**Background**
Process plants, laundries and food works move water, condensate, wash liquids and mild chemicals. They need a frame-mounted, end-suction centrifugal pump end without a motor. It is bolted to a base beside the customer's own motor and driven through a coupling. Fitters need to service it without disturbing the pipework.

**Goals**
- Deliver at least 60 m of head at 35 m³/h, with a motor of 15 kW at most. Customers have 1750 and 3500 rpm motors.
- Allow impeller and seal changes with both pipes and the motor in place. The coupling has a removable 100 mm spacer.
- Let worn running clearances be restored without scrapping the casing.
- Let the discharge face up, down, left or right.
- Run without a steady drip, and keep any leakage out of the bearings.
- Allow greasing in place.

**Constraints**
- Volume: 1,500 a year.
- Liquid up to 90 °C and 10 bar, with a pressure test at 1.5 times working pressure. The pump must not rust into the liquid.
- Bearing life (L10): 17,500 h at the greatest load, as in ASME B73.1.
- Suction: mates with a class 150, 2 in flange, four 5/8 in bolts on 120.65 mm.
- Discharge: class 150, 1-1/2 in, 127 mm flange, four 15.9 mm holes on 98.4 mm.
- Base: shaft axis 136 mm above it; four 3/8 in bolts, 138 mm across by 117 mm along.
- Coupling hub: 28.575 mm bore, 1/4 in square key, up to 60 mm long.
- Within 450 mm long, 350 mm wide and 350 mm high; 45 kg at most.
- The maker has a general machine shop with fabrication, presswork and assembly, and buys from foundries, forges, moulders, bar stockists and component distributors.

# The design

**What the duty asks of the pump**

I design for 12 bar and an 18 bar test, which leaves room above the 10 bar asked. At 12 bar the liquid pushes on a 210 mm sealed circle with 1.2 × π/4 × 210² = 41.6 kN. That load sizes the rear joint. A 15 kW motor at 3500 rpm gives 41 N m.

**Decisions on head and liquid path**

1. **Run the main duty at 3500 rpm.** A 205 mm impeller has a tip speed of 37.6 m/s. With a head coefficient of 0.54, 37.6²/9.81 × 0.54 gives 78 m at no flow. I estimate 69 m at 40 m³/h and 13.9 kW. At 1750 rpm, 60 m would need about 205 × 2 × √(60/69) = 382 mm of impeller, which is wider than the whole pump may be.

2. **Use an enclosed impeller with a renewable ring at its eye.** An open impeller seals along its face and needs axial setting after each service. The enclosed one seals on a diameter: 67.25 mm in a 68 mm ring. The 80 mm² gap passes about 5 m³/h at 0.6 MPa and a flow coefficient of 0.5. I accept that loss because stainless parts gall if they touch. The ring is 17-4PH, harder than the 316 impeller.

3. **Use a spiral casing with an offset neck.** The spiral's radius grows 4 mm each quarter turn. Past the tongue the neck opens from about 32 to 40 mm, which slows 40 m³/h from about 14 to 9 m/s and recovers pressure.

4. **Put tapped lugs on the suction.** A full flange with through-bolts needs about 19 mm of flange and 16 mm of nut. Only 28 mm lies between the volute's front and the gasket face. Four lugs tapped 5/8-11 avoid a longer inlet.

**Getting the rotor out with the pipes left on**

5. **Withdraw everything backwards.** A front cover would be simpler to open, but the suction pipe would have to come off. Here eight M10 screws release the casing, which stays in the pipework. The impeller reaches 83 mm into it, so the 100 mm spacer gives enough room. Two of the screws, turned into tapped holes in the adapter, push the joint 13 mm apart and free its O-ring.

6. **Separate the wet wall from the iron support.** An iron rear wall would rust into the liquid. One stainless casting for wall, windows and foot would put stainless where no liquid reaches. So a 316 seal housing closes the casing, and a dry adapter holds it. The adapter's 12 mm plate bends between housing and screws: 41.6 kN over an 18 mm lever and 660 mm of net section gives about 47 MPa. I estimate 90 MPa at notches, or 135 at test. Grey iron could crack there without yielding first, so the adapter is ductile iron, with a yield of 310 MPa. A 9 mm plate would reach 308 MPa at test if its screws lost their clamping.

**Keeping liquid off shaft and bearings**

7. **Use a 1-3/8 in bellows seal on a sleeve.** Packing needs a steady drip to live. The seal chamber widens towards the impeller, so trapped air can leave. O-rings at both ends of the impeller hub and a closed cap nut keep the 42CrMo4 shaft dry. The rubber on the liquid side is FKM, for heat and chemicals.

8. **Throw leakage off before the frame.** A 52 mm rubber disc turns with the shaft between seal and bearings. Liquid leaves through an 8 mm hole in the adapter's floor.

**Carrying an overhung impeller**

9. **Set the loads.** Radial load at shut-off is about 0.36 × 0.765 MPa × 205 × 16 mm = 900 N. Thrust is about 2,594 mm² × 0.6 MPa, taken as 1,600 N towards the suction.

10. **Use a 6307 inboard and a 3308 A outboard.** Their centres are 92 mm apart and the impeller is 113.5 mm beyond. The inboard bearing carries 900 × 205.75/92.25 = 2.0 kN and lasts about 25,000 h. A 6306 would last about 15,300 h. The double-row 3308 A takes the thrust and lasts about 64,000 h; a second 6307 there would last about 7,000 h. The pair comes to about 19,000 h.

11. **Locate one bearing and let the other float.** The outboard outer ring sits between a frame shoulder and the cover, with 0.1 mm of nominal end play. The inboard one slides as the shaft warms.

12. **Control the running gap through three spigots.** Frame, adapter, housing and casing centre on one another. Their worst clearances add up to 0.17 mm radially, and I estimate 0.11 mm of shaft deflection at the eye. The radial gap is at least about 0.34 mm once pressing has closed the ring a little. Play in the bearing seats can add about 0.1 mm at the eye, so the worst case is 0.38 mm and the eye touches. Before release, the eye must be turned smaller or the spigots fitted closer.

**How 1,500 a year are made**

- Casing and impeller: 316 investment castings round soluble cores, since their passages cannot be machined. Solution annealed, then machined where they fit. The casing's spiral wall is 9 mm and the impeller's shrouds are 4 mm.
- Seal housing: 316 investment casting with an 8 mm wall and eight ribs; turned for concentric fits.
- Adapter, frame and cover: sand castings, in ductile iron for the adapter and grey iron for the others. They need draft and machining stock. Paint is masked from the fits.
- Shaft: turned from bar, keyways milled, seats ground.
- Sleeve and wear ring: turned from bar. Nut: turned from hexagon bar.
- Deflector: die-cut from 3 mm NBR sheet.
- Bought: bearings, bellows seal, lip seals, O-rings, retaining ring, key, screws, grease nipples and relief plug.

**Order of assembly**

1. Press the lip seals into frame and cover, from inside.
2. Press both bearings onto the shaft and fit the retaining ring.
3. Slide the shaft in from the drive end; fit cover, nipples and plug.
4. Push on the deflector. Screw the adapter to the frame with both soles on a surface plate.
5. Fit the seal seat and O-ring to the housing, then screw the housing to the adapter.
6. Add sleeve, seal head, sleeve O-ring, key, spring and plate.
7. Fit the impeller and tighten its nut to 27 N m with thread locker.
8. Press the wear ring into the casing. Fit the casing and tighten its screws crosswise.
9. Turn the shaft by hand, then test with water at 18 bar.

**Verdict against the brief**

- Head, flow and 15 kW motor: estimated at 69 m, 40 m³/h and 13.9 kW; to be tested.
- Pressure: to be tested. Estimated casing stress peaks at 109 MPa at 12 bar, or 164 at test, against a yield of 205. That is the least reserve in the pump. If the adapter's screws lost their clamping, its notches would reach an estimated 308 × (9/12)² = 173 MPa at test, against a yield of 310.
- 90 °C and the listed liquids: to be tested, above all the FKM grade in hot water.
- No rust into the liquid: met; the wetted metals are 316 and 17-4PH.
- Bearing life: estimated at 22,000 h for the weaker bearing; ASME B73.1 asks 17,500 h of each, not of the pair. The rotor's weight raises the inboard load from 2.01 to about 2.09 kN, which leaves 25,000 × (2.01/2.09)³ = 22,000 h. The 3308 A still lasts over 50,000 h with the seal spring's 130 N added. The pair comes to about 19,000 h on the estimated hydraulic loads alone, and to about 17,000 h with spring and weight. The inboard load may rise by only 8%, so the radial load at shut-off must still be checked on the first pump.
- Pipe, base and coupling interfaces: met. The suction has four 5/8-11 taps on 120.65 mm; the discharge, a 127 mm flange with four 15.9 mm holes on 98.4 mm. The feet have 10.5 mm holes at 138 × 117 mm, 136 mm below the axis. The drive end is 28.575 mm thick, with a 1/4 in keyway, and 67 mm long for a 60 mm hub.
- Four discharge directions: missed for two of the four. Up and one sideways position fit the 136 mm base. Pointing down, or sideways with the neck low, the feet need 45 mm blocks and the motor must rise too. Pointing down, the pipe also needs an opening in the base. Ask the buyer whether the base may be open ahead of the front feet instead: the discharge flange clears them by 26 mm, so these two can then keep the shaft at 136 mm. The model has no blocks. With the discharge up, the volute clears the plane of the soles by only 1 mm. Casting tolerance may use that up, so the casing's drawing must limit it there.
- Size: met, at most 392 × 308 × 316 mm, blocks included, against 450 × 350 × 350 mm.
- Mass: met, 39.5 kg without blocks, against 45 kg.
- Service with pipes and motor in place: met; 83 mm of withdrawal in the spacer's 100 mm.
- Renewable clearance: met by the pressed ring.
- No steady drip, and dry bearings: to be tested. Dry running ruins the seal, so the casing must be primed.
- Greasing in place: met; one nipple for each bearing, and a relief plug.
- 1,500 a year: the processes suit it; not costed.

Two further trade-offs remain. Doing without shims under each cover lets end play reach 0.22 mm, as the bearing may be 0.12 mm narrow; frame and cover add their own tolerances, still to be set. Nothing in the pump stops backflow at rest, so the piping needs a check valve.

design.py (build123d, millimetres) builds the pieces and their assembly, and ends with product, the parts list, where each made piece names the folder of its shop programs. Its other words: bodies: what moves as one, the first standing still; joins: how the copies of a body hold; joints: a tree, each at 0 in the pose drawn; flexible: thin and springy; order: each copy with the way it comes from, and how far; show: about six seconds of the product at work; stands: false if it is held, hung or bolted down; mounted: what a wall, door or bench holds; yearly: how many are made in a year; spec: the ratings, loads, sizes and flows of such a product; tolerances: datums, sizes and fits that matter, by piece. Part 1 of 2:

FILE: design.py
"""Frame-mounted end-suction centrifugal pump, 1-1/2 x 2 - 8."""
from math import cos, radians, sin, sqrt, tan

from build123d import *

# The pump's axis is X. Stations along it count from the joint of casing and adapter, toward the suction.
AXIS_H = 136
DRAFT = tan(radians(1.2))
EDGE, BEVEL, KEYWAY_EDGE = 0.5, 1, 0.3  # edges that a hand meets are broken: on castings, where sand forms the chamfer, on the shaft

# Casing
RIM_AF, RIM_CORNER, RIM_END = 244, 22, 48
VOLUTE_BACK, VOLUTE_FRONT, VOLUTE_R, VOLUTE_GROWTH = 16, 63, 125, 4  # growth in a quarter turn
WALL, FRONT_WALL, THROAT_BORE = 9, 11.5, 23  # for 12 bar, tested at 18
SWELL, SWELL_R = 2.5, (45, 72, 88, 100)  # of the front wall, behind the lugs
TONGUE_TURN, TONGUE_ARCH = 34, 24
SUCTION_X, SUCTION_FACE_D, SUCTION_D = 91, 92, 60
LUG_X, LUG_R, SUCTION_PCD = 88, 14, 120.65  # class 150, 2 in, with four tapped lugs in place of the full flange
LUG_TAP = (15.875, 25.4 / 11, 21, 26)  # 5/8-11 UNC: diameter, pitch, thread depth, drilled depth
NECK_X, NECK_Y, NECK_D, OUTLET_Z, OUTLET_D = 43, 113, 56, 150, 40
FLANGE_D, FLANGE_T, FLANGE_PCD, FLANGE_HOLE = 127, 19, 98.4, 15.9  # class 150, 1-1/2 in, flat face
LUG_SINK, PORT_EDGE = 17.5, 1  # countersink of the lugs; chamfer of the discharge and its bolt holes
PAD_X, PAD_Y, PAD_H = 71, 140, 72
PLUG_BOSSES, PLUG_BOSS_X, PLUG_BOSS_D = [(-112, 0), (0, -117)], 67, 20
ARROW_R, ARROW_SPAN = 98, 31
CASING_PCD, CASING_TAP = 238, (10, 1.5, 14, 17)  # the holes end well short of the spiral
CASING_BORE, REGISTER_D, REGISTER_L = 210, 218, 8
WEAR_BORE, WEAR_D, WEAR_X, WEAR_L, WEAR_END = 68, 76, 67, 15, 85  # the renewable ring; a puller hooks in beyond it
WEAR_PRESS, WEAR_PLAY, WEAR_LEAD = 0.07, 0.75, 1.5  # on the diameter; the lead-in of ring and eye

# Impeller, its key and nut
IMPELLER_D, SHROUD, VANES, VANE_T = 205, 4, 5, 4  # 8-1/16 in
VANE_PATH = [(24, 0), (62, -80), (100, -124)]  # radius, degrees
PASSAGE_X, OUTLET_W, INLET_W = 32, 8, 13
EYE_D, EYE_RING_D, EYE_X = 55, WEAR_BORE - WEAR_PLAY, 83
HUB_BACK, HUB_FRONT, HUB_D, HUB_RECESS = 1, 39, 46, 7
HUB_BORE, SLEEVE_RECESS_D, NUT_RECESS_D = 22, 35, 29
KEY_W, KEY_L, KEY_X, KEY_SUNK, HUB_KEYWAY = 6, 20, 19, 3.5, 13.8  # DIN 6885
NUT_AF, NUT_L, NUT_TAP = 30, 28, (12, 1.25, 19, 22)
SMALL_GROOVE_W, SMALL_GLAND, HUB_LEAD, HUB_LEAD_L = 2.8, 1.55, 0.9, 2.2  # groove and lead-in for 2 mm cord

# Seal housing, 1-3/8 in bellows seal, sleeve and deflector
HOUSING_FRONT, HOUSING_BACK, HOUSING_WALL, HOUSING_RIM_BORE = 25, -43, 8, 182
HOUSING_RIBS, RIB_T = 8, 6
HOUSING_PCD, HOUSING_TAP = 198, (6, 1, 9, 11)  # two screws keep it on the adapter while the casing is off
GROOVE_X, GROOVE_W, GLAND = 14, 4.8, 2.7  # for 3.5 mm cord
SEAL_X, SEAT_D, SEAT_L, THROAT_D = -28, 50.8, 11, 39
FACE_BORE, FACE_D, CARBON_L, CUP_T, BELLOWS_L, BAND_D, SHELL_T = 37, 46, 7, 1.5, 20, 40, 0.6
SPRING_X, SPRING_D, SPRING_WIRE, SPRING_PLATE_BORE = -18, 49, 3.5, 39
SPRING_FREE = 30  # short enough for the impeller nut to start before the spring presses
SLEEVE_D, SLEEVE_BORE, SLEEVE_BACK, SLEEVE_LIP = 34.92, 28, -47, 0
DEFLECTOR_D, DEFLECTOR_BORE, DEFLECTOR_T = 52, 26, 3  # between the shaft's cone and the sleeve, whose open end it shuts

# Adapter and feet
PLATE_T, PLATE_BORE, CLEARANCE_M10 = 12, 164, 11
SOCKET_D = 26  # scallops in the plate's bore let a socket reach the adapter's screws
SPIGOT_D, SPIGOT_L = 186, 5  # centres the seal housing
JACK_PCD, JACK_TURN, JACK_SINK = 230, 13, 11  # two of the casing's screws, turned in here, push the casing off
RING_FRONT, RING_BACK, RING_D = -46, -56, 198
POST_R, POST_T, POST_SPAN, POST_FILLET, RING_LUG_TURN = 97, 8, 58, 3, 119
PILOT_D, PILOT_L, PILOT_PCD = 114.3, 4, 149.2  # pilot and bolt circle of a NEMA 143TC face
DRAIN_X, DRAIN_D = -39, 8  # lets the seal's leakage out
FOOT_W, FOOT_L, FOOT_T, FOOT_CORNER, FOOT_HOLE, FOOT_HOLE_Y = 168, 46, 10, 12, 10.5, 69
FRONT_TOE, REAR_TOE, FOOT_HOLE_BACK = -47, -164, 26
LEG_T, FRONT_LEG_W, REAR_LEG_W, REAR_LEG_TOP_W, REAR_LEG_LEAN = 9, 106, 90, 70, 28

# Bearing frame and cover
FRAME_BACK, DRUM_R, DRUM_END, BARREL_R, BARREL_START = -200, 63, -163, 55, -151
FRAME_FLANGE_D, FRAME_FLANGE_T = 170, 15
SUMP_DEPTH, SUMP_SLOPE, KEEL_DEPTH, KEEL_T = 63, 15, 100, 9
FRAME_WALL = 8
TOP_BOSS_X, SIDE_BOSS_X, SIDE_BOSS_Z, FRAME_BOSS_D = -126, -130, -42, 27
NIPPLE_X, NIPPLE_Y, NIPPLE_TAP, GREASE_HOLE = -190, -68, 6, 5
PLUG_X, PLUG_Y, PLUG_TAP = -115, 20, (10, 1)  # spent grease leaves by a plug in the sump's floor
INBOARD, INBOARD_X = (35, 80, 21), -88  # 6307: bore, outside, width
OUTBOARD, OUTBOARD_X = (40, 90, 36.5), -188  # 3308, double-row angular contact, for the thrust
GREASE_GAP = 5.5  # before the inboard bearing, fed by a nipple on the far side
LIP_SEAL, LIP_LEAD, LIP_STOP = (32, 47, 7), 5, 2.5  # DIN 3760, its lead-in on the shaft and the wall behind it
COVER_D, COVER_T, COVER_PCD, COVER_TAP, CLEARANCE_M6 = 115, 8, 103, (6, 1, 14, 17), 6.6
COVER_BORE, COVER_SUNK, COVER_FEED, END_PLAY = 78, 4, 3, 0.1  # the cover seats on the frame, clear of the bearing

# Shaft
SHAFT_END, DRIVE_D, DRIVE_L = -285, 28.575, 67  # 1-1/8 in
DRIVE_KEY_W, DRIVE_KEY_DEPTH, DRIVE_KEY_L, KEYWAY_TURN = 6.35, 3.6, 50, 35  # for the coupling's 1/4 in square key
SHAFT_BODY_D, THREAD_START, THREAD_END, RELIEF_W, RELIEF_D = 50, 31, 48, 3, 10
CIRCLIP_T, CIRCLIP_GROOVE_D, CIRCLIP_GROOVE_W = 1.75, 37.5, 1.85  # DIN 471
K5, H7, SLIP = 0.01, 0.016, 0.03  # what bearing seats lie over size, on the shaft and in the frame; what comes off a shaft for a slip fit
SPIGOT_BAND = [-0.01, 0.035]  # on the diameter of each spigot between frame and casing

VOLUTE_X = (VOLUTE_BACK + WALL + VOLUTE_FRONT - FRONT_WALL) / 2
HUB_SEAT_BACK, HUB_SEAT_FRONT = HUB_BACK + HUB_RECESS, HUB_FRONT - HUB_RECESS
SLEEVE_GROOVE_X, NUT_GROOVE_X = HUB_BACK + 2.2, 2
FRAME_NOSE = RING_BACK + PILOT_L
COVER_JOINT = FRAME_BACK + COVER_SUNK
COVER_BACK = COVER_JOINT - COVER_T
COVER_SEAL_X, FRAME_SEAL_X, DEFLECTOR_X = COVER_BACK + LIP_STOP, FRAME_NOSE - LIP_STOP, SLEEVE_BACK - DEFLECTOR_T
OUTBOARD_STOP, INBOARD_END = OUTBOARD_X + OUTBOARD[2], INBOARD_X + INBOARD[2]
NIPPLES = [(NIPPLE_X, NIPPLE_Y), (INBOARD_END + GREASE_GAP / 2, FRAME_FLANGE_D / 2)]
CHAMBER_BACK, CHAMBER_FRONT = BARREL_START + 8, INBOARD_X - 5
POST_ROOT_R = PLATE_BORE / 2 + 1 + POST_T
SOLE, FOOT_HOLE_L = -AXIS_H, FOOT_T + (FOOT_W / 2 - FOOT_HOLE_Y) * DRAFT
KEYWAY_LIP = sqrt(DRIVE_D ** 2 - DRIVE_KEY_W ** 2) / 2


def polar(r, angle):
    return r * cos(radians(angle)), r * sin(radians(angle))


def bolt_circle(pcd, count=4):
    """Places that straddle the centre lines."""
    return [polar(pcd / 2, (k + 0.5) * 360 / count) for k in range(count)]


def opposite(pcd, angle):
    return [polar(pcd / 2, angle), polar(pcd / 2, angle + 180)]


def across(x):
    return Plane.YZ.offset(x)


def outline(points, plane=Plane.XY):
    """A face from corners (u, v) or (u, v, radius)."""
    with BuildSketch(plane) as face:
        Polygon(*[p[:2] for p in points], align=None)
        for u, v, radius in (p for p in points if len(p) == 3):
            fillet(face.vertices().sort_by_distance((u, v, 0))[0], radius)
    return face.sketch


def both_sides(points):
    """Corners for u > 0, followed by their mirror images."""
    return points + [(-u, *rest) for u, *rest in reversed(points) if u]


def turned(points, degrees=360):
    """A solid of revolution about X from corners (x, r) or (x, r, radius)."""
    with BuildPart() as body:
        revolve(outline(points), Axis.X, degrees)
    return body.part


def ring(x0, x1, bore, outside, degrees=360):
    return turned([(x0, bore / 2), (x1, bore / 2), (x1, outside / 2), (x0, outside / 2)], degrees)


def groove(x, width, r, root):
    """Four corners of a section that runs toward +X."""
    return [(x, r), (x, root), (x + width, root), (x + width, r)]


def tap_drill(d, pitch):
    return round(d - pitch, 1)


def tapped_hole(d, pitch, thread_depth, drilled_depth):
    """A blind hole along +X, with the point of a 140 degree drill."""
    r = tap_drill(d, pitch) / 2
    return turned([(0, 0), (0, d / 2), (thread_depth, d / 2), (thread_depth, r), (drilled_depth, r), (drilled_depth + r * tan(radians(20)), 0)])


def countersink(d):
    """A 90 degree cone along +X."""
    return turned([(0, 0), (0, d / 2), (d / 2, 0)])


def through_hole(d, length, edge):
    """Along +X, chamfered at the mouth by this much and broken where it comes out."""
    r = d / 2
    return turned([(0, 0), (0, r + edge), (edge, r), (length - EDGE, r), (length + EDGE, r + 2 * EDGE), (length + EDGE, 0)])


def edges_at(part, x):
    return part.edges().filter_by(lambda e: all(abs((e @ t).X - x) < 1e-3 for t in (0, 0.5, 1)))


def octagon(x):
    with BuildSketch(across(x)) as rim:
        RegularPolygon(RIM_AF / 2, 8, major_radius=False, rotation=22.5)
        fillet(rim.vertices(), RIM_CORNER)
    return rim.sketch


def volute(inset, back, front, edge):
    """A four-centre spiral that widens the way the impeller turns."""
    h = VOLUTE_GROWTH / 2
    with BuildPart() as spiral:
        add(ring(back, front, 0, SUCTION_D))
        for k, (y, z) in enumerate([(-h, h), (-h, -h), (h, -h), (h, h)]):
            r = VOLUTE_R - inset + k * VOLUTE_GROWTH
            add(Pos(0, y, z) * Rot(X=90 * k) * turned([(back, 0), (front, 0), (front, r, edge), (back, r, edge)], 90))
    return spiral.part


def neck(*ovals):
    """The discharge cone through ovals (x, y, z, width along X, width along Y)."""
    with BuildPart() as cone:
        for x, y, z, dx, dy in ovals:
            with BuildSketch(Plane((x, y, z))):
                Ellipse(dx / 2, dy / 2)
        loft()
    return cone.part


def boss(d, start, end):
    """A drafted boss along +X."""
    return turned([(start, 0), (end, 0), (end, d / 2, 1.5), (start, d / 2 + (end - start) / 10)])


def suction_boss():
    """The round boss and its four lugs, blended into the front wall."""
    tip = SUCTION_PCD / 2 + LUG_R + 1
    lug = outline([(30, -LUG_R - 8), (tip, -LUG_R, LUG_R), (tip, LUG_R, LUG_R), (30, LUG_R + 8)])
    with BuildPart() as inlet:
        with BuildSketch(across(VOLUTE_FRONT)) as lobes:
            Circle(SUCTION_FACE_D / 2 + 3.5)
            with PolarLocations(0, 4, 45):
                add(lug)
            fillet(lobes.vertices().filter_by(lambda v: Vector(v).length < SUCTION_PCD / 2), 10)
        extrude(amount=LUG_X - VOLUTE_FRONT, taper=2)
        fillet(edges_at(inlet, LUG_X), 2)
        add(ring(VOLUTE_FRONT - 2, VOLUTE_FRONT, 0, 2 * tip + 20))
        fillet(edges_at(inlet, VOLUTE_FRONT).filter_by(lambda e: e.length < tip), 7)
        add(ring(LUG_X, SUCTION_X, 0, SUCTION_FACE_D))
    return inlet.part


def rotation_arrow():
    head, tail = 90 + ARROW_SPAN / 2, 90 - ARROW_SPAN / 2
    with BuildSketch(across(VOLUTE_FRONT)) as arrow:
        with BuildLine():
            CenterArc((0, 0), ARROW_R, tail + 3, ARROW_SPAN - 6)
        trace(line_width=4)
        Polygon(polar(ARROW_R, head), polar(ARROW_R - 5, head - 5), polar(ARROW_R + 5, head - 5), align=None)
        Polygon(*[polar(ARROW_R + dr, tail + da) for dr, da in [(0, 2), (6, 0), (6, 3), (0, 6), (-6, 3), (-6, 0)]], align=None)
    return arrow.sketch


def casing_outside():
    with BuildPart() as body:
        add(volute(0, VOLUTE_BACK, VOLUTE_FRONT, 19))
        add(neck((NECK_X - 1, NECK_Y - 3, 10, 50, 54), (NECK_X, NECK_Y, OUTLET_Z - FLANGE_T, NECK_D, NECK_D)))
        fillet(body.edges(Select.NEW).filter_by(lambda e: e.center().Z > 13), 20)
        with BuildPart() as pad:
            with BuildSketch(across(PAD_X)), Locations((PAD_Y, 0)):
                Rectangle(PAD_Y - SUCTION_D / 2, PAD_H, align=(Align.MAX, Align.CENTER))
            extrude(amount=VOLUTE_BACK - 6 - PAD_X)
            fillet(pad.edges(), 5)
        fillet(body.edges(Select.NEW), 4)
        with Locations(*[(0, y, z) for y, z in PLUG_BOSSES]):
            add(boss(PLUG_BOSS_D, RIM_END, PLUG_BOSS_X))
        fillet(body.edges(Select.NEW), 2.4)
        with BuildPart() as flange:
            with Locations((NECK_X, NECK_Y, OUTLET_Z - FLANGE_T / 2)):
                Cylinder(FLANGE_D / 2, FLANGE_T)
            fillet(flange.edges().sort_by(Axis.Z)[0], 3)
        fillet(body.edges().filter_by(lambda e: abs(e.center().Z - OUTLET_Z + FLANGE_T) < 0.01 and e.length < 4 * NECK_D), 4)
        with BuildPart() as rim:
            extrude(octagon(0), RIM_END)
            fillet(edges_at(rim, RIM_END), 14)
            chamfer(edges_at(rim, 0), EDGE)
        add(suction_boss())
        extrude(rotation_arrow(), 1.2, dir=(1, 0, 0))
    return body.part


def waterway():
    """The spiral and the neck; a blunt, arched tongue stands where the one leaves the other."""
    front = VOLUTE_FRONT - FRONT_WALL
    with BuildPart() as water:
        add(volute(WALL, VOLUTE_BACK + WALL, front, 12))
        add(turned(list(zip((front, front - SWELL, front - SWELL, front), SWELL_R))), mode=Mode.SUBTRACT)
        add(neck((VOLUTE_X, NECK_Y + 4.5, 0, THROAT_BORE, THROAT_BORE), (NECK_X, NECK_Y, OUTLET_Z, OUTLET_D, OUTLET_D)))
        add(Pos(VOLUTE_X) * Rot(X=TONGUE_TURN) * Rot(Z=90) * ring(CASING_BORE / 2, VOLUTE_R + 5, 0, TONGUE_ARCH))
    return water.part


CASING_BORES = [(0, REGISTER_D / 2), (REGISTER_L, REGISTER_D / 2), (REGISTER_L, CASING_BORE / 2 + 1.5), (REGISTER_L + 4, CASING_BORE / 2),
                (HOUSING_FRONT + 2, CASING_BORE / 2), (HOUSING_FRONT + 2, WEAR_D / 2 + 0.5), (WEAR_X - 2, WEAR_D / 2 + 0.5), (WEAR_X, WEAR_D / 2),
                (WEAR_X + WEAR_L, WEAR_D / 2), (WEAR_X + WEAR_L, WEAR_D / 2 - 1.5), (WEAR_END, WEAR_D / 2 - 1.5), (WEAR_END, SUCTION_D / 2),
                (SUCTION_X - 0.5, SUCTION_D / 2), (SUCTION_X, SUCTION_D / 2 + 0.5)]


def make_casing():
    with BuildPart() as casing:
        add(casing_outside())
        chamfer(edges_at(casing, SUCTION_X) + casing.faces().sort_by(Axis.Z)[-1].edges(), EDGE)
        add(waterway(), mode=Mode.SUBTRACT)
        add(turned([(0, 0), *CASING_BORES, (SUCTION_X, 0)]), mode=Mode.SUBTRACT)
        with Locations(*[(0, y, z) for y, z in bolt_circle(CASING_PCD, 8)]):
            add(tapped_hole(*CASING_TAP), mode=Mode.SUBTRACT)
        with Locations(*[(LUG_X, y, z) for y, z in bolt_circle(SUCTION_PCD)]):
            add(tapped_hole(*LUG_TAP) + countersink(LUG_SINK), rotation=(0, 0, 180), mode=Mode.SUBTRACT)
        with Locations((NECK_X, NECK_Y, OUTLET_Z)):
            add(countersink(OUTLET_D + 2 * PORT_EDGE), rotation=(0, 90, 0), mode=Mode.SUBTRACT)
            with Locations(*bolt_circle(FLANGE_PCD)):
                add(through_hole(FLANGE_HOLE, FLANGE_T, PORT_EDGE), rotation=(0, 90, 0), mode=Mode.SUBTRACT)
    return casing.part


WEAR_OUTSIDE = [(0, (WEAR_D + WEAR_PRESS) / 2), (WEAR_L - 1, (WEAR_D + WEAR_PRESS) / 2), (WEAR_L, WEAR_D / 2 - 0.5)]
WEAR_INSIDE = [(0, WEAR_BORE / 2 + WEAR_LEAD), (WEAR_LEAD, WEAR_BORE / 2), (WEAR_L, WEAR_BORE / 2)]


def make_wear_ring():
    """Twice as hard as the impeller; the pump's pressure holds it against its shoulder."""
    with BuildPart() as wear_ring:
        revolve(outline(WEAR_OUTSIDE + WEAR_INSIDE[::-1]), Axis.X)
    return wear_ring.part


def impeller_outside(stock=0):
    """Stock lies on the hub, the rim and the eye ring."""
    back, front, tip, hub, eye = PASSAGE_X - SHROUD, PASSAGE_X + SHROUD, IMPELLER_D / 2 + stock, HUB_D / 2 + stock, EYE_RING_D / 2 + stock
    return turned([(HUB_BACK - stock, 0), (HUB_BACK - stock, hub), (back - 8, hub), (back - 8, HUB_D / 2 + 2), (back, HUB_D / 2 + 2, 4), (back, tip), (front + OUTLET_W, tip),
                   (front + INLET_W - 0.5, EYE_RING_D / 2 + 2), (front + INLET_W - 0.5, eye), (EYE_X + stock, eye), (EYE_X + stock, 0)])


def impeller_passages(stock=0):
    """The room between the shrouds, less the backward-curved vanes."""
    tip, mouth = IMPELLER_D / 2 + stock, EYE_X + stock
    with BuildPart() as room:
        add(turned([(PASSAGE_X, tip), (PASSAGE_X, 19, 5), (HUB_FRONT, 18), (HUB_FRONT, 0), (mouth, 0), (mouth, EYE_D / 2),
                    (PASSAGE_X + INLET_W, EYE_D / 2, 8), (PASSAGE_X + OUTLET_W, tip)]))
        with BuildSketch(across(PASSAGE_X - 1)):
            with PolarLocations(0, VANES):
                SlotArc(Edge.make_three_point_arc(*[polar(*p) for p in VANE_PATH]), VANE_T)
        extrude(amount=INLET_W + 12, mode=Mode.SUBTRACT)
    return room.part


HUB_REAR_BORE = [(HUB_BACK, SLEEVE_RECESS_D / 2 + HUB_LEAD), (HUB_BACK + HUB_LEAD_L, SLEEVE_RECESS_D / 2), (HUB_SEAT_BACK, SLEEVE_RECESS_D / 2), (HUB_SEAT_BACK, HUB_BORE / 2)]
HUB_FRONT_BORE = [(HUB_SEAT_FRONT, HUB_BORE / 2), (HUB_SEAT_FRONT, NUT_RECESS_D / 2), (HUB_FRONT - HUB_LEAD_L, NUT_RECESS_D / 2), (HUB_FRONT, NUT_RECESS_D / 2 + HUB_LEAD)]


def make_impeller():
    with BuildPart() as impeller:
        add(impeller_outside())
        chamfer(edges_at(impeller, EYE_X), WEAR_LEAD)
        add(impeller_passages(), mode=Mode.SUBTRACT)
        add(turned([(HUB_BACK, 0), *HUB_REAR_BORE, *HUB_FRONT_BORE, (HUB_FRONT, 0)]), mode=Mode.SUBTRACT)
        with Locations((HUB_SEAT_BACK, 0, 0)):
            Box(HUB_SEAT_FRONT - HUB_SEAT_BACK, HUB_KEYWAY, KEY_W, align=(Align.MIN, Align.MIN, Align.CENTER), mode=Mode.SUBTRACT)
    return impeller.part


NUT_NOSE_R = NUT_RECESS_D / 2 - 0.04
NUT_SECTION = [(0, NUT_NOSE_R - 0.4), (0.4, NUT_NOSE_R), *groove(NUT_GROOVE_X, SMALL_GROOVE_W, NUT_NOSE_R, NUT_RECESS_D / 2 - SMALL_GLAND),
               (HUB_RECESS + 1, NUT_NOSE_R), (HUB_RECESS + 3, 17.5), (NUT_L - 10, 17.5), (NUT_L, 7.5)]


def make_nut():
    with BuildPart() as nut:
        with BuildSketch(across(0)):
            RegularPolygon(NUT_AF / 2, 6, major_radius=False)
        extrude(amount=NUT_L)
        add(turned([(0, 0), *NUT_SECTION, (NUT_L, 0)]), mode=Mode.INTERSECT)
        add(tapped_hole(*NUT_TAP), mode=Mode.SUBTRACT)
    return nut.part


def make_sleeve():
    r = SLEEVE_D / 2
    with BuildPart() as sleeve:
        add(turned([(SLEEVE_BACK, SLEEVE_BORE / 2), (SLEEVE_BACK, r - 0.5), (SLEEVE_BACK + 0.5, r),
                    *groove(SLEEVE_GROOVE_X, SMALL_GROOVE_W, r, SLEEVE_RECESS_D / 2 - SMALL_GLAND), (HUB_SEAT_BACK - 1.2, r), (HUB_SEAT_BACK, r - 0.5),
                    (HUB_SEAT_BACK, HUB_BORE / 2 + 0.25), (SLEEVE_LIP, HUB_BORE / 2 + 0.25), (SLEEVE_LIP, SLEEVE_BORE / 2)]))
    return sleeve.part


HOUSING_R, HOUSING_FLANGE_R, HOUSING_FLANGE_T = CASING_BORE / 2 - SLIP, REGISTER_D / 2 - 0.25, REGISTER_L - 0.2
HOUSING_RECESS = [(0, SPIGOT_D / 2 + 0.8), (0.8, SPIGOT_D / 2), (SPIGOT_L + 0.5, SPIGOT_D / 2), (SPIGOT_L + 0.5, HOUSING_RIM_BORE / 2)]
HOUSING_RIM = [(0, HOUSING_FLANGE_R - 0.5), (0.5, HOUSING_FLANGE_R), (HOUSING_FLANGE_T, HOUSING_FLANGE_R), (HOUSING_FLANGE_T, HOUSING_R),
               *groove(GROOVE_X, GROOVE_W, HOUSING_R, CASING_BORE / 2 - GLAND), (HOUSING_FRONT - 1, HOUSING_R), (HOUSING_FRONT, HOUSING_R - 1)]
HOUSING_DISH = [(HOUSING_BACK, 33, 2), (SEAL_X, 36), (HOUSING_FRONT - HOUSING_WALL, 42, 4), (HOUSING_FRONT - HOUSING_WALL, HOUSING_RIM_BORE / 2, 4)]
HOUSING_SCREWS, JACK_HOLES = opposite(HOUSING_PCD, 45), opposite(JACK_PCD, JACK_TURN)
SEAL_CHAMBER = [(HOUSING_FRONT, 36, 3), (SEAL_X - 1, 29, 1)]
SEAT_BORE = [(SEAL_X - 1, SEAT_D / 2 + 0.6), (SEAL_X - 2.5, SEAT_D / 2), (SEAL_X - SEAT_L, SEAT_D / 2), (SEAL_X - SEAT_L, THROAT_D / 2), (HOUSING_BACK, THROAT_D / 2)]


def housing_ribs():
    edge, root, rim = SPIGOT_L + 2, HOUSING_FRONT - 3, HOUSING_RIM_BORE / 2 + 1
    with BuildPart() as ribs:
        for k in range(HOUSING_RIBS):
            extrude(outline([(-22, 35), (edge, 76, 30), (edge, rim), (root, rim), (root, 39)], Plane.XY.rotated((k * 360 / HOUSING_RIBS, 0, 0))), RIB_T / 2, both=True)
    return ribs.part


def make_seal_housing():
    with BuildPart() as housing:
        add(turned([*HOUSING_DISH, *HOUSING_RECESS[::-1], *HOUSING_RIM, *SEAL_CHAMBER, *SEAT_BORE]))
        add(housing_ribs())
        with Locations(*[(0, y, z) for y, z in HOUSING_SCREWS]):
            add(tapped_hole(*HOUSING_TAP), mode=Mode.SUBTRACT)
    return housing.part


def half_plan(front, length, width, z, corner):
    """Half of a level section of a foot, drafted from the parting at y = 0."""
    half, back = width / 2, front - length
    return outline([(back, 0), (front, 0), (front - half * DRAFT, half, corner), (back + half * DRAFT, half, corner)], Plane.XY.offset(z))


def foot(toe, width, top):
    """A sole plate that ends at x = toe, and a leg of this width that rises to the section top."""
    level = SOLE + FOOT_T
    with BuildPart() as casting:
        extrude(half_plan(toe, FOOT_L, FOOT_W, SOLE, FOOT_CORNER), 2 * FOOT_T, dir=(0, 0, 1))
        split(bisect_by=Plane((0, FOOT_W / 2, level), z_dir=(0, DRAFT, 1)), keep=Keep.BOTTOM)
        fillet(casting.faces().sort_by(Axis.Z)[-1].edges().filter_by(lambda e: e.center().Y > 1), 1.5)
        root = [half_plan(toe, LEG_T + flare, width + 2 * flare, level + dz, 3) for flare, dz in [(4, -2), (4, 1), (1, 3), (0, 7)]]
        loft([*root, half_plan(*top, 3)], ruled=True)
        mirror(about=Plane.XZ)
    return casting.part


def foot_holes(toe):
    with BuildPart() as holes:
        with Locations((toe - FOOT_HOLE_BACK, 0, SOLE)), GridLocations(0, 2 * FOOT_HOLE_Y, 1, 2):
            add(through_hole(FOOT_HOLE, FOOT_HOLE_L, EDGE), rotation=(0, -90, 0))
    return holes.part


def spigot(x, length, d):
    """The section of a spigot along +X for a bore of this size."""
    return [(x, d / 2 - SLIP), (x + length - 0.5, d / 2 - SLIP), (x + length, d / 2 - SLIP - 0.5)]


SPIGOT, PILOT = spigot(0, SPIGOT_L, SPIGOT_D), spigot(RING_BACK, PILOT_L, PILOT_D)
PILOT_BORE = [(RING_BACK, PILOT_D / 2 + 0.8), (RING_BACK + 0.8, PILOT_D / 2), (RING_FRONT, PILOT_D / 2)]


def plate_opening(x0, x1):
    with BuildPart() as opening:
        with BuildSketch(across(x0)):
            Circle(PLATE_BORE / 2)
            with Locations(*bolt_circle(PILOT_PCD)):
                Circle(SOCKET_D / 2)
        extrude(amount=x1 - x0)
    return opening.part


def adapter_body():
    with BuildPart() as body:
        extrude(octagon(-PLATE_T), PLATE_T)
        chamfer(edges_at(body, -PLATE_T) + edges_at(body, 0), BEVEL)
        post = turned([(RING_FRONT, POST_R - POST_T), (RING_FRONT, POST_R), (-PLATE_T, POST_ROOT_R), (-PLATE_T, POST_ROOT_R - POST_T)], POST_SPAN)
        post = post.fillet(3, post.edges().filter_by(GeomType.LINE).sort_by(SortBy.LENGTH)[-4:])
        for k in range(4):
            add(post, rotation=(90 * k - POST_SPAN / 2, 0, 0))
        fillet(edges_at(body, -PLATE_T).filter_by(lambda e: (e @ 0).length < POST_R), POST_FILLET)
        add(turned([(0, 0), *SPIGOT, (SPIGOT_L, 0)]))
        add(plate_opening(RING_FRONT, SPIGOT_L), mode=Mode.SUBTRACT)
        flange, lug = ring(RING_BACK, RING_FRONT, PILOT_D, RING_D), boss(28, RING_BACK, RING_FRONT - 3)
        add(flange.chamfer(BEVEL, None, flange.edges().sort_by(SortBy.LENGTH)[-2:]))
        add(Pos(0, *polar(RING_D / 2 - 11, RING_LUG_TURN)) * lug.chamfer(BEVEL, None, edges_at(lug, RING_BACK)))
        add(foot(FRONT_TOE, FRONT_LEG_W, (FRONT_TOE, LEG_T - 0.5, FRONT_LEG_W, -RING_D / 2 + 18)))
    return body.part


def make_adapter():
    """Of ductile iron, since its plate holds the seal housing in against the pressure."""
    with BuildPart() as adapter:
        add(adapter_body())
        chamfer(adapter.faces().sort_by(Axis.Z)[0].edges(), EDGE)
        add(turned([(RING_BACK, 0), *PILOT_BORE, (RING_FRONT, 0)]), mode=Mode.SUBTRACT)
        for places, d in ((bolt_circle(CASING_PCD, 8), CLEARANCE_M10), (JACK_HOLES, CASING_TAP[0]), (HOUSING_SCREWS, CLEARANCE_M6)):
            with Locations(across(-PLATE_T / 2)), Locations(*places):
                Cylinder(d / 2, PLATE_T, mode=Mode.SUBTRACT)
        with Locations(*[(-PLATE_T, y, z) for y, z in JACK_HOLES]):
            add(countersink(JACK_SINK), mode=Mode.SUBTRACT)
        with Locations(across(RING_BACK)), Locations(*bolt_circle(PILOT_PCD)):
            Cylinder(CLEARANCE_M10 / 2, 2 * (RING_FRONT - RING_BACK), mode=Mode.SUBTRACT)
        with Locations((DRAIN_X, 0, -POST_R)):
            Cylinder(DRAIN_D / 2, 3 * PLATE_T, mode=Mode.SUBTRACT)
        add(foot_holes(FRONT_TOE), mode=Mode.SUBTRACT)
    return adapter.part


def barrel_section(x, inset=0):
    """Round above, with a sump below."""
    r, depth = BARREL_R - inset, SUMP_DEPTH - inset
    corner = (r - depth * sin(radians(SUMP_SLOPE))) / cos(radians(SUMP_SLOPE))
    with BuildSketch(across(x)) as section:
        Circle(r)
        add(outline(both_sides([polar(r, -SUMP_SLOPE), (corner, -depth, 8), (0, -depth - corner * DRAFT)])))
    return section.sketch


def drafted(x0, x1, half):
    """A slab from x0 to x1 at y = +-half, which thickens toward the parting at y = 0."""
    rise = half * DRAFT
    with BuildPart() as slab:
        extrude(outline([(x0 - rise, 0), (x0, -half), (x1, -half), (x1 + rise, 0), (x1, half), (x0, half)]), 2 * AXIS_H, both=True)
    return slab.part


def frame_outside():
    with BuildPart() as body:
        extrude(barrel_section(BARREL_START), RING_BACK - BARREL_START, dir=(1, 0, 0))
        extrude(body.faces().sort_by(Axis.X)[0], BARREL_START - DRUM_END, taper=30)
        fillet(edges_at(body, BARREL_START), 7)
        with BuildPart() as flange:
            add(ring(BARREL_START, RING_BACK, 0, FRAME_FLANGE_D))
            add(drafted(RING_BACK - FRAME_FLANGE_T, 0, FRAME_FLANGE_D / 2 + 1), mode=Mode.INTERSECT)
        fillet(body.edges(Select.NEW).filter_by(lambda e: e.center().X < RING_BACK - 1), 4)
        add(turned([(FRAME_BACK, 0), (FRAME_BACK, DRUM_R, 3), (DRUM_END, DRUM_R, 14), (BARREL_START, BARREL_R, 10), (BARREL_START + 10, BARREL_R), (BARREL_START + 10, 0)]))
        add(turned([(RING_BACK, 0), *PILOT, (FRAME_NOSE, 0)]))
        add(Pos(NIPPLE_X, 0, 0) * Rot(Z=-90) * turned([(DRUM_R - 3, 0), (-NIPPLE_Y, 0), (-NIPPLE_Y, 6.5, 1.5), (DRUM_R - 3, 9.5)]))
        fillet(body.edges(Select.NEW), 4)
        add(Pos(TOP_BOSS_X, 0, 0) * Rot(Y=-90) * boss(FRAME_BOSS_D, BARREL_R - 5, BARREL_R + 3))
        fillet(body.edges(Select.NEW), 1.5)
        for side in (-90, 90):
            add(Pos(SIDE_BOSS_X, 0, SIDE_BOSS_Z) * Rot(Z=side) * boss(FRAME_BOSS_D, BARREL_R - 20, BARREL_R - 4))
            fillet(body.edges(Select.NEW), 2)
        keel = [(REAR_TOE + 4, -KEEL_DEPTH), (RING_BACK - 5, 2 - FRAME_FLANGE_D / 2), (RING_BACK - 5, 5 - SUMP_DEPTH), (REAR_TOE + REAR_LEG_LEAN - 6, 5 - SUMP_DEPTH)]
        extrude(outline(keel, Plane.XZ), KEEL_T / 2, both=True, taper=5)
        add(foot(REAR_TOE, REAR_LEG_W, (REAR_TOE + REAR_LEG_LEAN, LEG_T + 5, REAR_LEG_TOP_W, -SUMP_DEPTH + 6)))
    return body.part


def grease_chamber():
    with BuildPart() as chamber:
        extrude(barrel_section(CHAMBER_BACK, FRAME_WALL), CHAMBER_FRONT - CHAMBER_BACK, dir=(1, 0, 0))
        fillet(edges_at(chamber, CHAMBER_BACK) + edges_at(chamber, CHAMBER_FRONT), 4)
    return chamber.part


OUTBOARD_R, INBOARD_R, LIP_R, LIP_WALL_R = (OUTBOARD[1] + H7) / 2, (INBOARD[1] + H7) / 2, LIP_SEAL[1] / 2, LIP_SEAL[0] / 2 + 2
RECESS_R = COVER_D / 2 + 0.5
FRAME_BORES = [(FRAME_BACK, RECESS_R + EDGE), (FRAME_BACK + EDGE, RECESS_R), (COVER_JOINT, RECESS_R), (COVER_JOINT, OUTBOARD_R + 0.5), (COVER_JOINT + 1, OUTBOARD_R),
               (OUTBOARD_STOP, OUTBOARD_R), (OUTBOARD_STOP, INBOARD_R + 0.4), (CHAMBER_FRONT, INBOARD_R + 0.4), (CHAMBER_FRONT + 1.5, INBOARD_R),
               (INBOARD_END + GREASE_GAP, INBOARD_R), (INBOARD_END + GREASE_GAP, LIP_R + 0.4), (INBOARD_END + GREASE_GAP + 1, LIP_R),
               (FRAME_SEAL_X, LIP_R), (FRAME_SEAL_X, LIP_WALL_R), (FRAME_NOSE, LIP_WALL_R)]


def make_frame():
    with BuildPart() as frame:
        add(frame_outside())
        chamfer(edges_at(frame, RING_BACK).sort_by(SortBy.LENGTH)[-1:] + frame.faces().sort_by(Axis.Z)[0].edges(), EDGE)
        add(grease_chamber(), mode=Mode.SUBTRACT)
        add(turned([(FRAME_BACK, 0), *FRAME_BORES, (FRAME_NOSE, 0)]), mode=Mode.SUBTRACT)
        with Locations(across(RING_BACK)), Locations(*bolt_circle(PILOT_PCD)):
            Cylinder(CASING_TAP[0] / 2, 2 * FRAME_FLANGE_T + 6, mode=Mode.SUBTRACT)
        with Locations(*[(COVER_JOINT, y, z) for y, z in bolt_circle(COVER_PCD)]):
            add(tapped_hole(*COVER_TAP), mode=Mode.SUBTRACT)
        with Locations(*[Plane((x, y, 0), z_dir=(0, y, 0)) for x, y in NIPPLES]):
            CounterBoreHole(GREASE_HOLE / 2, NIPPLE_TAP / 2, 8, -NIPPLE_Y)
        with Locations((PLUG_X, PLUG_Y, -SUMP_DEPTH)):
            Cylinder(PLUG_TAP[0] / 2, 3 * FRAME_WALL, mode=Mode.SUBTRACT)
        add(foot_holes(REAR_TOE), mode=Mode.SUBTRACT)
    return frame.part


COVER_SPIGOT_R, COVER_NOSE = OUTBOARD[1] / 2 - SLIP, OUTBOARD_X - END_PLAY
GREASE_X = NIPPLE_X - COVER_FEED / 2
GREASE_GROOVE = (NIPPLE_X - COVER_FEED, COVER_FEED, COVER_SPIGOT_R, COVER_SPIGOT_R - 2)
COVER_SPIGOT = [(COVER_JOINT, COVER_D / 2), (COVER_JOINT, COVER_SPIGOT_R), *groove(*GREASE_GROOVE),
                (COVER_NOSE - 0.5, COVER_SPIGOT_R), (COVER_NOSE, COVER_SPIGOT_R - 0.5)]
COVER_BORES = [(COVER_NOSE, COVER_BORE / 2), (COVER_SEAL_X + 8, COVER_BORE / 2), (COVER_SEAL_X + 8, LIP_R + 0.4), (COVER_SEAL_X + 7, LIP_R),
               (COVER_SEAL_X, LIP_R), (COVER_SEAL_X, LIP_WALL_R), (COVER_BACK, LIP_WALL_R)]


def make_cover():
    with BuildPart() as cover:
        add(turned([(COVER_BACK, COVER_D / 2 - 1), (COVER_BACK + 1, COVER_D / 2), *COVER_SPIGOT, *COVER_BORES]))
        with Locations(across(COVER_JOINT)), Locations(*bolt_circle(COVER_PCD)):
            Cylinder(CLEARANCE_M6 / 2, 2 * COVER_T, mode=Mode.SUBTRACT)
        with Locations(Plane((GREASE_X, -COVER_SPIGOT_R, 0), z_dir=(0, -1, 0))):
            Cylinder(COVER_FEED / 2, 20, mode=Mode.SUBTRACT)
    return cover.part


# Each step of the shaft: where it starts, its diameter
SHAFT_STEPS = [(SHAFT_END, DRIVE_D), (SHAFT_END + DRIVE_L, LIP_SEAL[0]), (OUTBOARD_X - 6, OUTBOARD[0] + K5), (OUTBOARD_STOP, SHAFT_BODY_D), (INBOARD_X, INBOARD[0] + K5),
               (INBOARD_END + 1, LIP_SEAL[0]), (DEFLECTOR_X, SLEEVE_BORE - SLIP), (SLEEVE_LIP, HUB_BORE - SLIP), (THREAD_START, NUT_TAP[0]), (THREAD_END, 0)]


def shaft_section(stock=0):
    """The steps with their outer corners chamfered and a cone that leads each lip seal on; stock lies on the seats that are ground."""
    points, before = [], 0
    for (x0, d), (x1, after) in zip(SHAFT_STEPS, SHAFT_STEPS[1:]):
        extra = stock * (NUT_TAP[0] < d < SHAFT_BODY_D)
        r, edge = d / 2 + extra, extra + (0.6 if before and after else 1.2)
        if d == LIP_SEAL[0]:
            points += [(x0 + LIP_LEAD * (d > before), r), (x1 - LIP_LEAD * (d > after), r)]
        else:
            points += [(x0, r - edge), (x0 + edge, r)] if d > before else [(x0, r)]
            points += [(x1 - edge, r), (x1, r - edge)] if d > after else [(x1, r)]
        before = d
    return points


def make_shaft():
    with BuildPart() as shaft:
        add(turned([(SHAFT_END, 0), *shaft_section(), (THREAD_END, 0)]))
        add(ring(OUTBOARD_X - CIRCLIP_GROOVE_W, OUTBOARD_X, CIRCLIP_GROOVE_D, SHAFT_BODY_D), mode=Mode.SUBTRACT)
        add(ring(THREAD_START, THREAD_START + RELIEF_W, RELIEF_D, HUB_BORE), mode=Mode.SUBTRACT)
        with BuildSketch(Plane((KEY_X, 0, HUB_BORE / 2 - KEY_SUNK))):
            SlotOverall(KEY_L, KEY_W)
        with BuildSketch(Plane((SHAFT_END, 0, DRIVE_D / 2 - DRIVE_KEY_DEPTH))):
            SlotOverall(2 * DRIVE_KEY_L, DRIVE_KEY_W)
        extrude(amount=KEY_W, mode=Mode.SUBTRACT)
        with BuildSketch(Plane((SHAFT_END, 0, KEYWAY_LIP - KEYWAY_EDGE))):
            SlotOverall(2 * DRIVE_KEY_L, DRIVE_KEY_W)
        extrude(amount=DRIVE_KEY_DEPTH, taper=-45, mode=Mode.SUBTRACT)
    return shaft.part


def make_deflector():
    with BuildPart() as deflector:
        with BuildSketch(across(0)):
            Circle(DEFLECTOR_D / 2)
            Circle(DEFLECTOR_BORE / 2, mode=Mode.SUBTRACT)
        extrude(amount=DEFLECTOR_T)
    return deflector.part


# Bought parts
def make_screw(d, length, af, head):
    """ISO 4017."""
    with BuildPart() as screw:
        with BuildSketch():
            RegularPolygon(af / 2, 6, major_radius=False)
        extrude(amount=head)
        add(Rot(Y=-90) * turned([(0, 0), (0, af), (head - af / 2 * tan(radians(30)), af), (head, af / 2), (head, 0)]), mode=Mode.INTERSECT)
        Cylinder(d / 2, length, align=(Align.CENTER, Align.CENTER, Align.MAX))
    return screw.part


def make_bearing_ring(bore, outside, width):
    # Balls, cage and tracks are left out
    with BuildPart() as race:
        with BuildSketch():
            Circle(outside / 2)
            Circle(bore / 2, mode=Mode.SUBTRACT)
        extrude(amount=width)
    return race.part


def make_o_ring(bore, cord):
    return Torus((bore + cord) / 2, cord / 2)


def make_lip_seal():
    """Its lip points along +X. Both face inward, so that fresh grease has to cross the balls."""
    r, outside, width = LIP_SEAL[0] / 2, LIP_SEAL[1] / 2 + 0.05, LIP_SEAL[2]
    return turned([(0, r + 1), (0, outside), (width, outside), (width, outside - 1.5), (1.5, outside - 1.5), (1.5, r + 2.5), (6, r + 2.5), (6, r + 0.8), (5, r - 0.3)])


def make_circlip():
    with BuildPart() as clip:
        with BuildSketch(across(0)):
            with Locations((0, -0.8)):
                Circle(CIRCLIP_GROOVE_D / 2 + 3.1)
            with Locations((0, CIRCLIP_GROOVE_D / 2 + 2)):
                SlotOverall(14, 7)
                Rectangle(2, 10, mode=Mode.SUBTRACT)
                with GridLocations(7, 0, 2, 1):
                    Circle(1.25, mode=Mode.SUBTRACT)
            Circle(CIRCLIP_GROOVE_D / 2, mode=Mode.SUBTRACT)
        extrude(amount=CIRCLIP_T)
    return clip.part


def make_key():
    with BuildPart() as key:
        with BuildSketch():
            SlotOverall(KEY_L, KEY_W)
        extrude(amount=KEY_W)
    return key.part


def make_nipple():
    # DIN 71412 A, M6; its ball valve is left out
    with BuildPart() as nipple:
        with BuildSketch():
            RegularPolygon(3.5, 6, major_radius=False)
        extrude(amount=3)
        add(Rot(Y=-90) * turned([(-5.5, 1), (-5.5, NIPPLE_TAP / 2), (3.5, NIPPLE_TAP / 2), (5.5, 2.2, 1), (8, 3.5, 2), (10.5, 2), (10.5, 0), (0, 0), (0, 1)]))
    return nipple.part


def make_plug():
    # DIN 906; the taper of its thread is left out
    with BuildPart() as plug:
        Cylinder(PLUG_TAP[0] / 2, FRAME_WALL, align=(Align.CENTER, Align.CENTER, Align.MIN))
        with BuildSketch():
            RegularPolygon(2.5, 6, major_radius=False)
        extrude(amount=4, mode=Mode.SUBTRACT)
    return plug.part


# The bellows seal, from the plane in which its faces run
def make_seat_cup():
    outside, grip = SEAT_D / 2 + 0.4, FACE_D / 2 - 0.5
    return turned([(-SEAT_L, 20), (-SEAT_L, outside), (-2.5, outside), (-2.5, grip), (CUP_T - SEAT_L, grip), (CUP_T - SEAT_L, 20)])


def make_seal_seat():
    return ring(CUP_T - SEAT_L, 0, FACE_BORE, FACE_D)


def make_seal_carbon():
    r = FACE_D / 2
    return turned([(0, FACE_BORE / 2), (0, r - 1.5), (2, r - 1.5), (2, r), (CARBON_L, r), (CARBON_L, FACE_BORE / 2)])


def make_seal_bellows():
    grip, band, step = SLEEVE_D / 2 - 0.4, BAND_D / 2, SPRING_X - SEAL_X - SHELL_T
    return turned([(CARBON_L, FACE_BORE / 2), (CARBON_L, FACE_D / 2), (step, FACE_D / 2), (step, band), (BELLOWS_L, band), (BELLOWS_L, grip),
                   (step + 4, grip), (step + 2, FACE_BORE / 2)])


def make_seal_shell():
    """With the drive band that squeezes the bellows' tail."""
    band, seat, end = BAND_D / 2, SPRING_X - SEAL_X, BELLOWS_L - 1
    return turned([(3, FACE_D / 2), (3, SPRING_D / 2), (seat, SPRING_D / 2), (seat, band + SHELL_T), (end, band + SHELL_T), (end, band),
                   (seat - SHELL_T, band), (seat - SHELL_T, FACE_D / 2)])


def make_seal_spring():
    # The room that the coil takes as fitted
    return ring(0, HUB_BACK - 1 - SPRING_X, SPRING_D - 2 * SPRING_WIRE, SPRING_D)


def make_spring_plate():
    r = SPRING_D / 2 + 0.2
    return turned([(0, SPRING_PLATE_BORE / 2), (0, r + 1), (-4, r + 1), (-4, r), (-1, r), (-1, SPRING_PLATE_BORE / 2)])


def at(x, y=0, z=0):
    return Location((x, y, AXIS_H + z))

if __name__ == "__main__":
    forward, backward, keyed = Rot(Y=90), Rot(Y=-90), Rot(X=KEYWAY_TURN)
    m10, m6 = make_screw(10, 25, 16, 6.4), make_screw(6, 20, 10, 4)
    lip_seal, nipple = make_lip_seal(), make_nipple()
    assembly = Compound(children=[
        at(0) * make_casing(),  # Casing-1
        at(WEAR_X) * make_wear_ring(),  # Wear ring-1
        at(0) * make_seal_housing(),  # Seal housing-1
        at(0) * make_adapter(),  # Adapter-1
        at(0) * make_frame(),  # Bearing frame-1
        at(0) * make_cover(),  # Bearing cover-1
        at(0) * keyed * make_shaft(),  # Shaft-1
        at(0) * keyed * Rot(X=90) * make_impeller(),  # Impeller-1
        at(0) * make_sleeve(),  # Sleeve-1
        at(HUB_SEAT_FRONT) * make_nut(),  # Impeller nut-1
        at(KEY_X) * keyed * Pos(Z=HUB_BORE / 2 - KEY_SUNK) * make_key(),  # Key-1
        at(DEFLECTOR_X) * make_deflector(),  # Deflector-1
        at(INBOARD_X) * forward * make_bearing_ring(INBOARD[0], 49.4, INBOARD[2]),  # Inboard inner ring-1
        at(INBOARD_X) * forward * make_bearing_ring(50, *INBOARD[1:]),  # Inboard outer ring-1
        at(OUTBOARD_X) * forward * make_bearing_ring(OUTBOARD[0], 59.4, OUTBOARD[2]),  # Outboard inner ring-1
        at(OUTBOARD_X) * forward * make_bearing_ring(60, *OUTBOARD[1:]),  # Outboard outer ring-1
        at(OUTBOARD_X - CIRCLIP_T) * make_circlip(),  # Retaining ring-1
        at(FRAME_SEAL_X) * Rot(Z=180) * lip_seal,  # Lip seal-1
        at(COVER_SEAL_X) * lip_seal,  # Lip seal-2
        at(*NIPPLES[0]) * Rot(X=90) * nipple,  # Grease nipple-1
        at(*NIPPLES[1]) * Rot(X=-90) * nipple,  # Grease nipple-2
        at(PLUG_X, PLUG_Y, -SUMP_DEPTH - 1) * make_plug(),  # Relief plug-1
        at(SEAL_X) * make_seat_cup(),  # Seat cup-1
        at(SEAL_X) * make_seal_seat(),  # Seal seat-1
        at(SEAL_X) * make_seal_carbon(),  # Seal carbon-1
        at(SEAL_X) * make_seal_bellows(),  # Seal bellows-1
        at(SEAL_X) * make_seal_shell(),  # Seal shell-1
        at(SPRING_X) * make_seal_spring(),  # Seal spring-1
        at(HUB_BACK) * make_spring_plate(),  # Spring plate-1
        at(GROOVE_X + GROOVE_W / 2) * forward * make_o_ring(204, 3.5),  # Casing O-ring-1
        at(SLEEVE_GROOVE_X + SMALL_GROOVE_W / 2) * forward * make_o_ring(31.5, 2),  # Sleeve O-ring-1
        at(HUB_SEAT_FRONT + NUT_GROOVE_X + SMALL_GROOVE_W / 2) * forward * make_o_ring(25.5, 2),  # Nut O-ring-1
        *[at(-PLATE_T, y, z) * backward * m10 for y, z in bolt_circle(CASING_PCD, 8)],  # Casing screw
        *[at(RING_FRONT, y, z) * forward * m10 for y, z in bolt_circle(PILOT_PCD)],  # Adapter screw
        *[at(COVER_BACK, y, z) * backward * m6 for y, z in bolt_circle(COVER_PCD)],  # Cover screw
        *[at(-PLATE_T, y, z) * backward * m6 for y, z in HOUSING_SCREWS],  # Housing screw
    ])


def copies(name, count):
    return [f"{name}-{k + 1}" for k in range(count)]


def put(names, way, travel):
    """A step of assembly along the axis."""
    return {"put": names, "from": [way, 0, 0], "travel": travel}


def thread(male, d, pitch, x0, x1, y=0, z=0):
    return {"male": male, "d": d, "pitch": pitch, "from": [x0, y, z], "to": [x1, y, z]}


def fits(*rounds):
    """Each round face is a station on it, its diameter as drawn and its band."""
    return {"features": [{"at": [x, 0, d / 2], "size": band} for x, d, band in rounds]}


STAINLESS, HARD_STAINLESS, IRON, DUCTILE, BLUE = "stainless steel 316", "stainless steel 17-4PH", "cast iron", "ductile iron", "#2f7fc8 paint"
product = {
    "name": "Frame-mounted centrifugal pump end",
    "yearly": 1500,
    "pieces": {
        "Casing": {"folder": "casing", "material": STAINLESS, "finish": "stainless steel"},
        "Wear ring": {"folder": "wear_ring", "material": HARD_STAINLESS, "finish": "stainless steel"},
        "Impeller": {"folder": "impeller", "material": STAINLESS, "finish": "stainless steel"},
        "Seal housing": {"folder": "seal_housing", "material": STAINLESS, "finish": "stainless steel"},
        "Adapter": {"folder": "adapter", "material": DUCTILE, "finish": BLUE},
        "Bearing frame": {"folder": "frame", "material": IRON, "finish": BLUE},
        "Bearing cover": {"folder": "cover", "material": IRON, "finish": BLUE},
        "Shaft": {"folder": "shaft", "material": "alloy steel 42CrMo4", "finish": "steel", "threads": [thread(True, *NUT_TAP[:2], THREAD_START + RELIEF_W, THREAD_END)]},
        "Sleeve": {"folder": "sleeve", "material": STAINLESS, "finish": "stainless steel"},
        "Impeller nut": {"folder": "nut", "material": STAINLESS, "finish": "stainless steel", "threads": [thread(False, *NUT_TAP[:2], 0, NUT_TAP[2])]},
        "Deflector": {"folder": "deflector", "material": "rubber NBR", "finish": "black rubber"},
        "Key": {"bought": "parallel key DIN 6885 A 6x6x20", "material": "steel C45", "finish": "steel"},
        "Inboard inner ring": {"bought": "BEARING 6307"},
        "Inboard outer ring": {"bought": "BEARING 6307"},
        "Outboard inner ring": {"bought": "double-row angular contact ball bearing 3308 A, 40x90x36.5", "material": "steel", "finish": "steel"},
        "Outboard outer ring": {"bought": "double-row angular contact ball bearing 3308 A, 40x90x36.5", "material": "steel", "finish": "steel"},
        "Retaining ring": {"bought": "retaining ring DIN 471 40x1.75", "material": "spring steel", "finish": "blackened steel", "flexible": True},
        "Lip seal": {"bought": "lip seal DIN 3760 A 32x47x7 NBR", "material": "rubber NBR", "finish": "black rubber"},
        "Grease nipple": {"bought": "grease nipple DIN 71412 A M6", "material": "steel", "finish": "zinc steel",
                          "threads": [{"male": True, "d": NIPPLE_TAP, "pitch": 1, "from": [0, 0, 0], "to": [0, 0, -5.5]}]},
        "Relief plug": {"bought": "taper pipe plug DIN 906 M10x1", "material": "steel", "finish": "zinc steel",
                        "threads": [{"male": True, "d": PLUG_TAP[0], "pitch": PLUG_TAP[1], "from": [0, 0, 0], "to": [0, 0, FRAME_WALL]}]},
        "Seat cup": {"bought": "1-3/8 in bellows seal: seat cup, FKM", "material": "rubber FKM", "finish": "black rubber"},
        "Seal seat": {"bought": "1-3/8 in bellows seal: lapped seat", "material": "silicon carbide", "finish": "dark grey plastic"},
        "Seal carbon": {"bought": "1-3/8 in bellows seal: lapped carbon face", "material": "graphite", "finish": "black plastic"},
        "Seal bellows": {"bought": "1-3/8 in bellows seal: bellows, FKM", "material": "rubber FKM", "finish": "black rubber"},
        "Seal shell": {"bought": "1-3/8 in bellows seal: shell and drive band", "material": STAINLESS, "finish": "stainless steel"},
        "Seal spring": {"bought": f"1-3/8 in bellows seal: coil spring, free length {SPRING_FREE}, 130 N as fitted", "material": STAINLESS, "finish": "stainless steel"},
        "Spring plate": {"bought": "1-3/8 in bellows seal: spring plate", "material": STAINLESS, "finish": "stainless steel"},
        "Casing O-ring": {"bought": "ORING 204x3.5", "material": "rubber FKM"},
        "Sleeve O-ring": {"bought": "ORING 31.5x2", "material": "rubber FKM"},
        "Nut O-ring": {"bought": "ORING 25.5x2", "material": "rubber FKM"},
        "Casing screw": {"bought": "ISO4017 M10x25"},
        "Adapter screw": {"bought": "ISO4017 M10x25"},
        "Cover screw": {"bought": "ISO4017 M6x20"},
        "Housing screw": {"bought": "ISO4017 M6x20"},
    },
    # The seats and spigots that centre the wear ring on the impeller's eye
    "tolerances": {
        "Bearing frame": fits((OUTBOARD_STOP - 2, 2 * OUTBOARD_R, "JS7"), (INBOARD_END, 2 * INBOARD_R, "JS7"), (RING_BACK + 2, PILOT_D - 2 * SLIP, SPIGOT_BAND)),
        "Adapter": fits((RING_BACK + 2, PILOT_D, "H7"), (SPIGOT_L / 2, SPIGOT_D - 2 * SLIP, SPIGOT_BAND)),
        "Seal housing": fits((SPIGOT_L / 2, SPIGOT_D, "H7"), (GROOVE_X - 1, 2 * HOUSING_R, SPIGOT_BAND), (HOUSING_FRONT - 2, 2 * HOUSING_R, SPIGOT_BAND)),
        "Casing": fits((GROOVE_X, CASING_BORE, "H7"), (WEAR_X + WEAR_L / 2, WEAR_D, "JS7")),
        "Wear ring": fits((WEAR_L / 2, WEAR_D + WEAR_PRESS, "js7"), (WEAR_L / 2, WEAR_BORE, "H8")),
        "Impeller": fits((WEAR_X + WEAR_L / 2, EYE_RING_D, "h8")),
    },
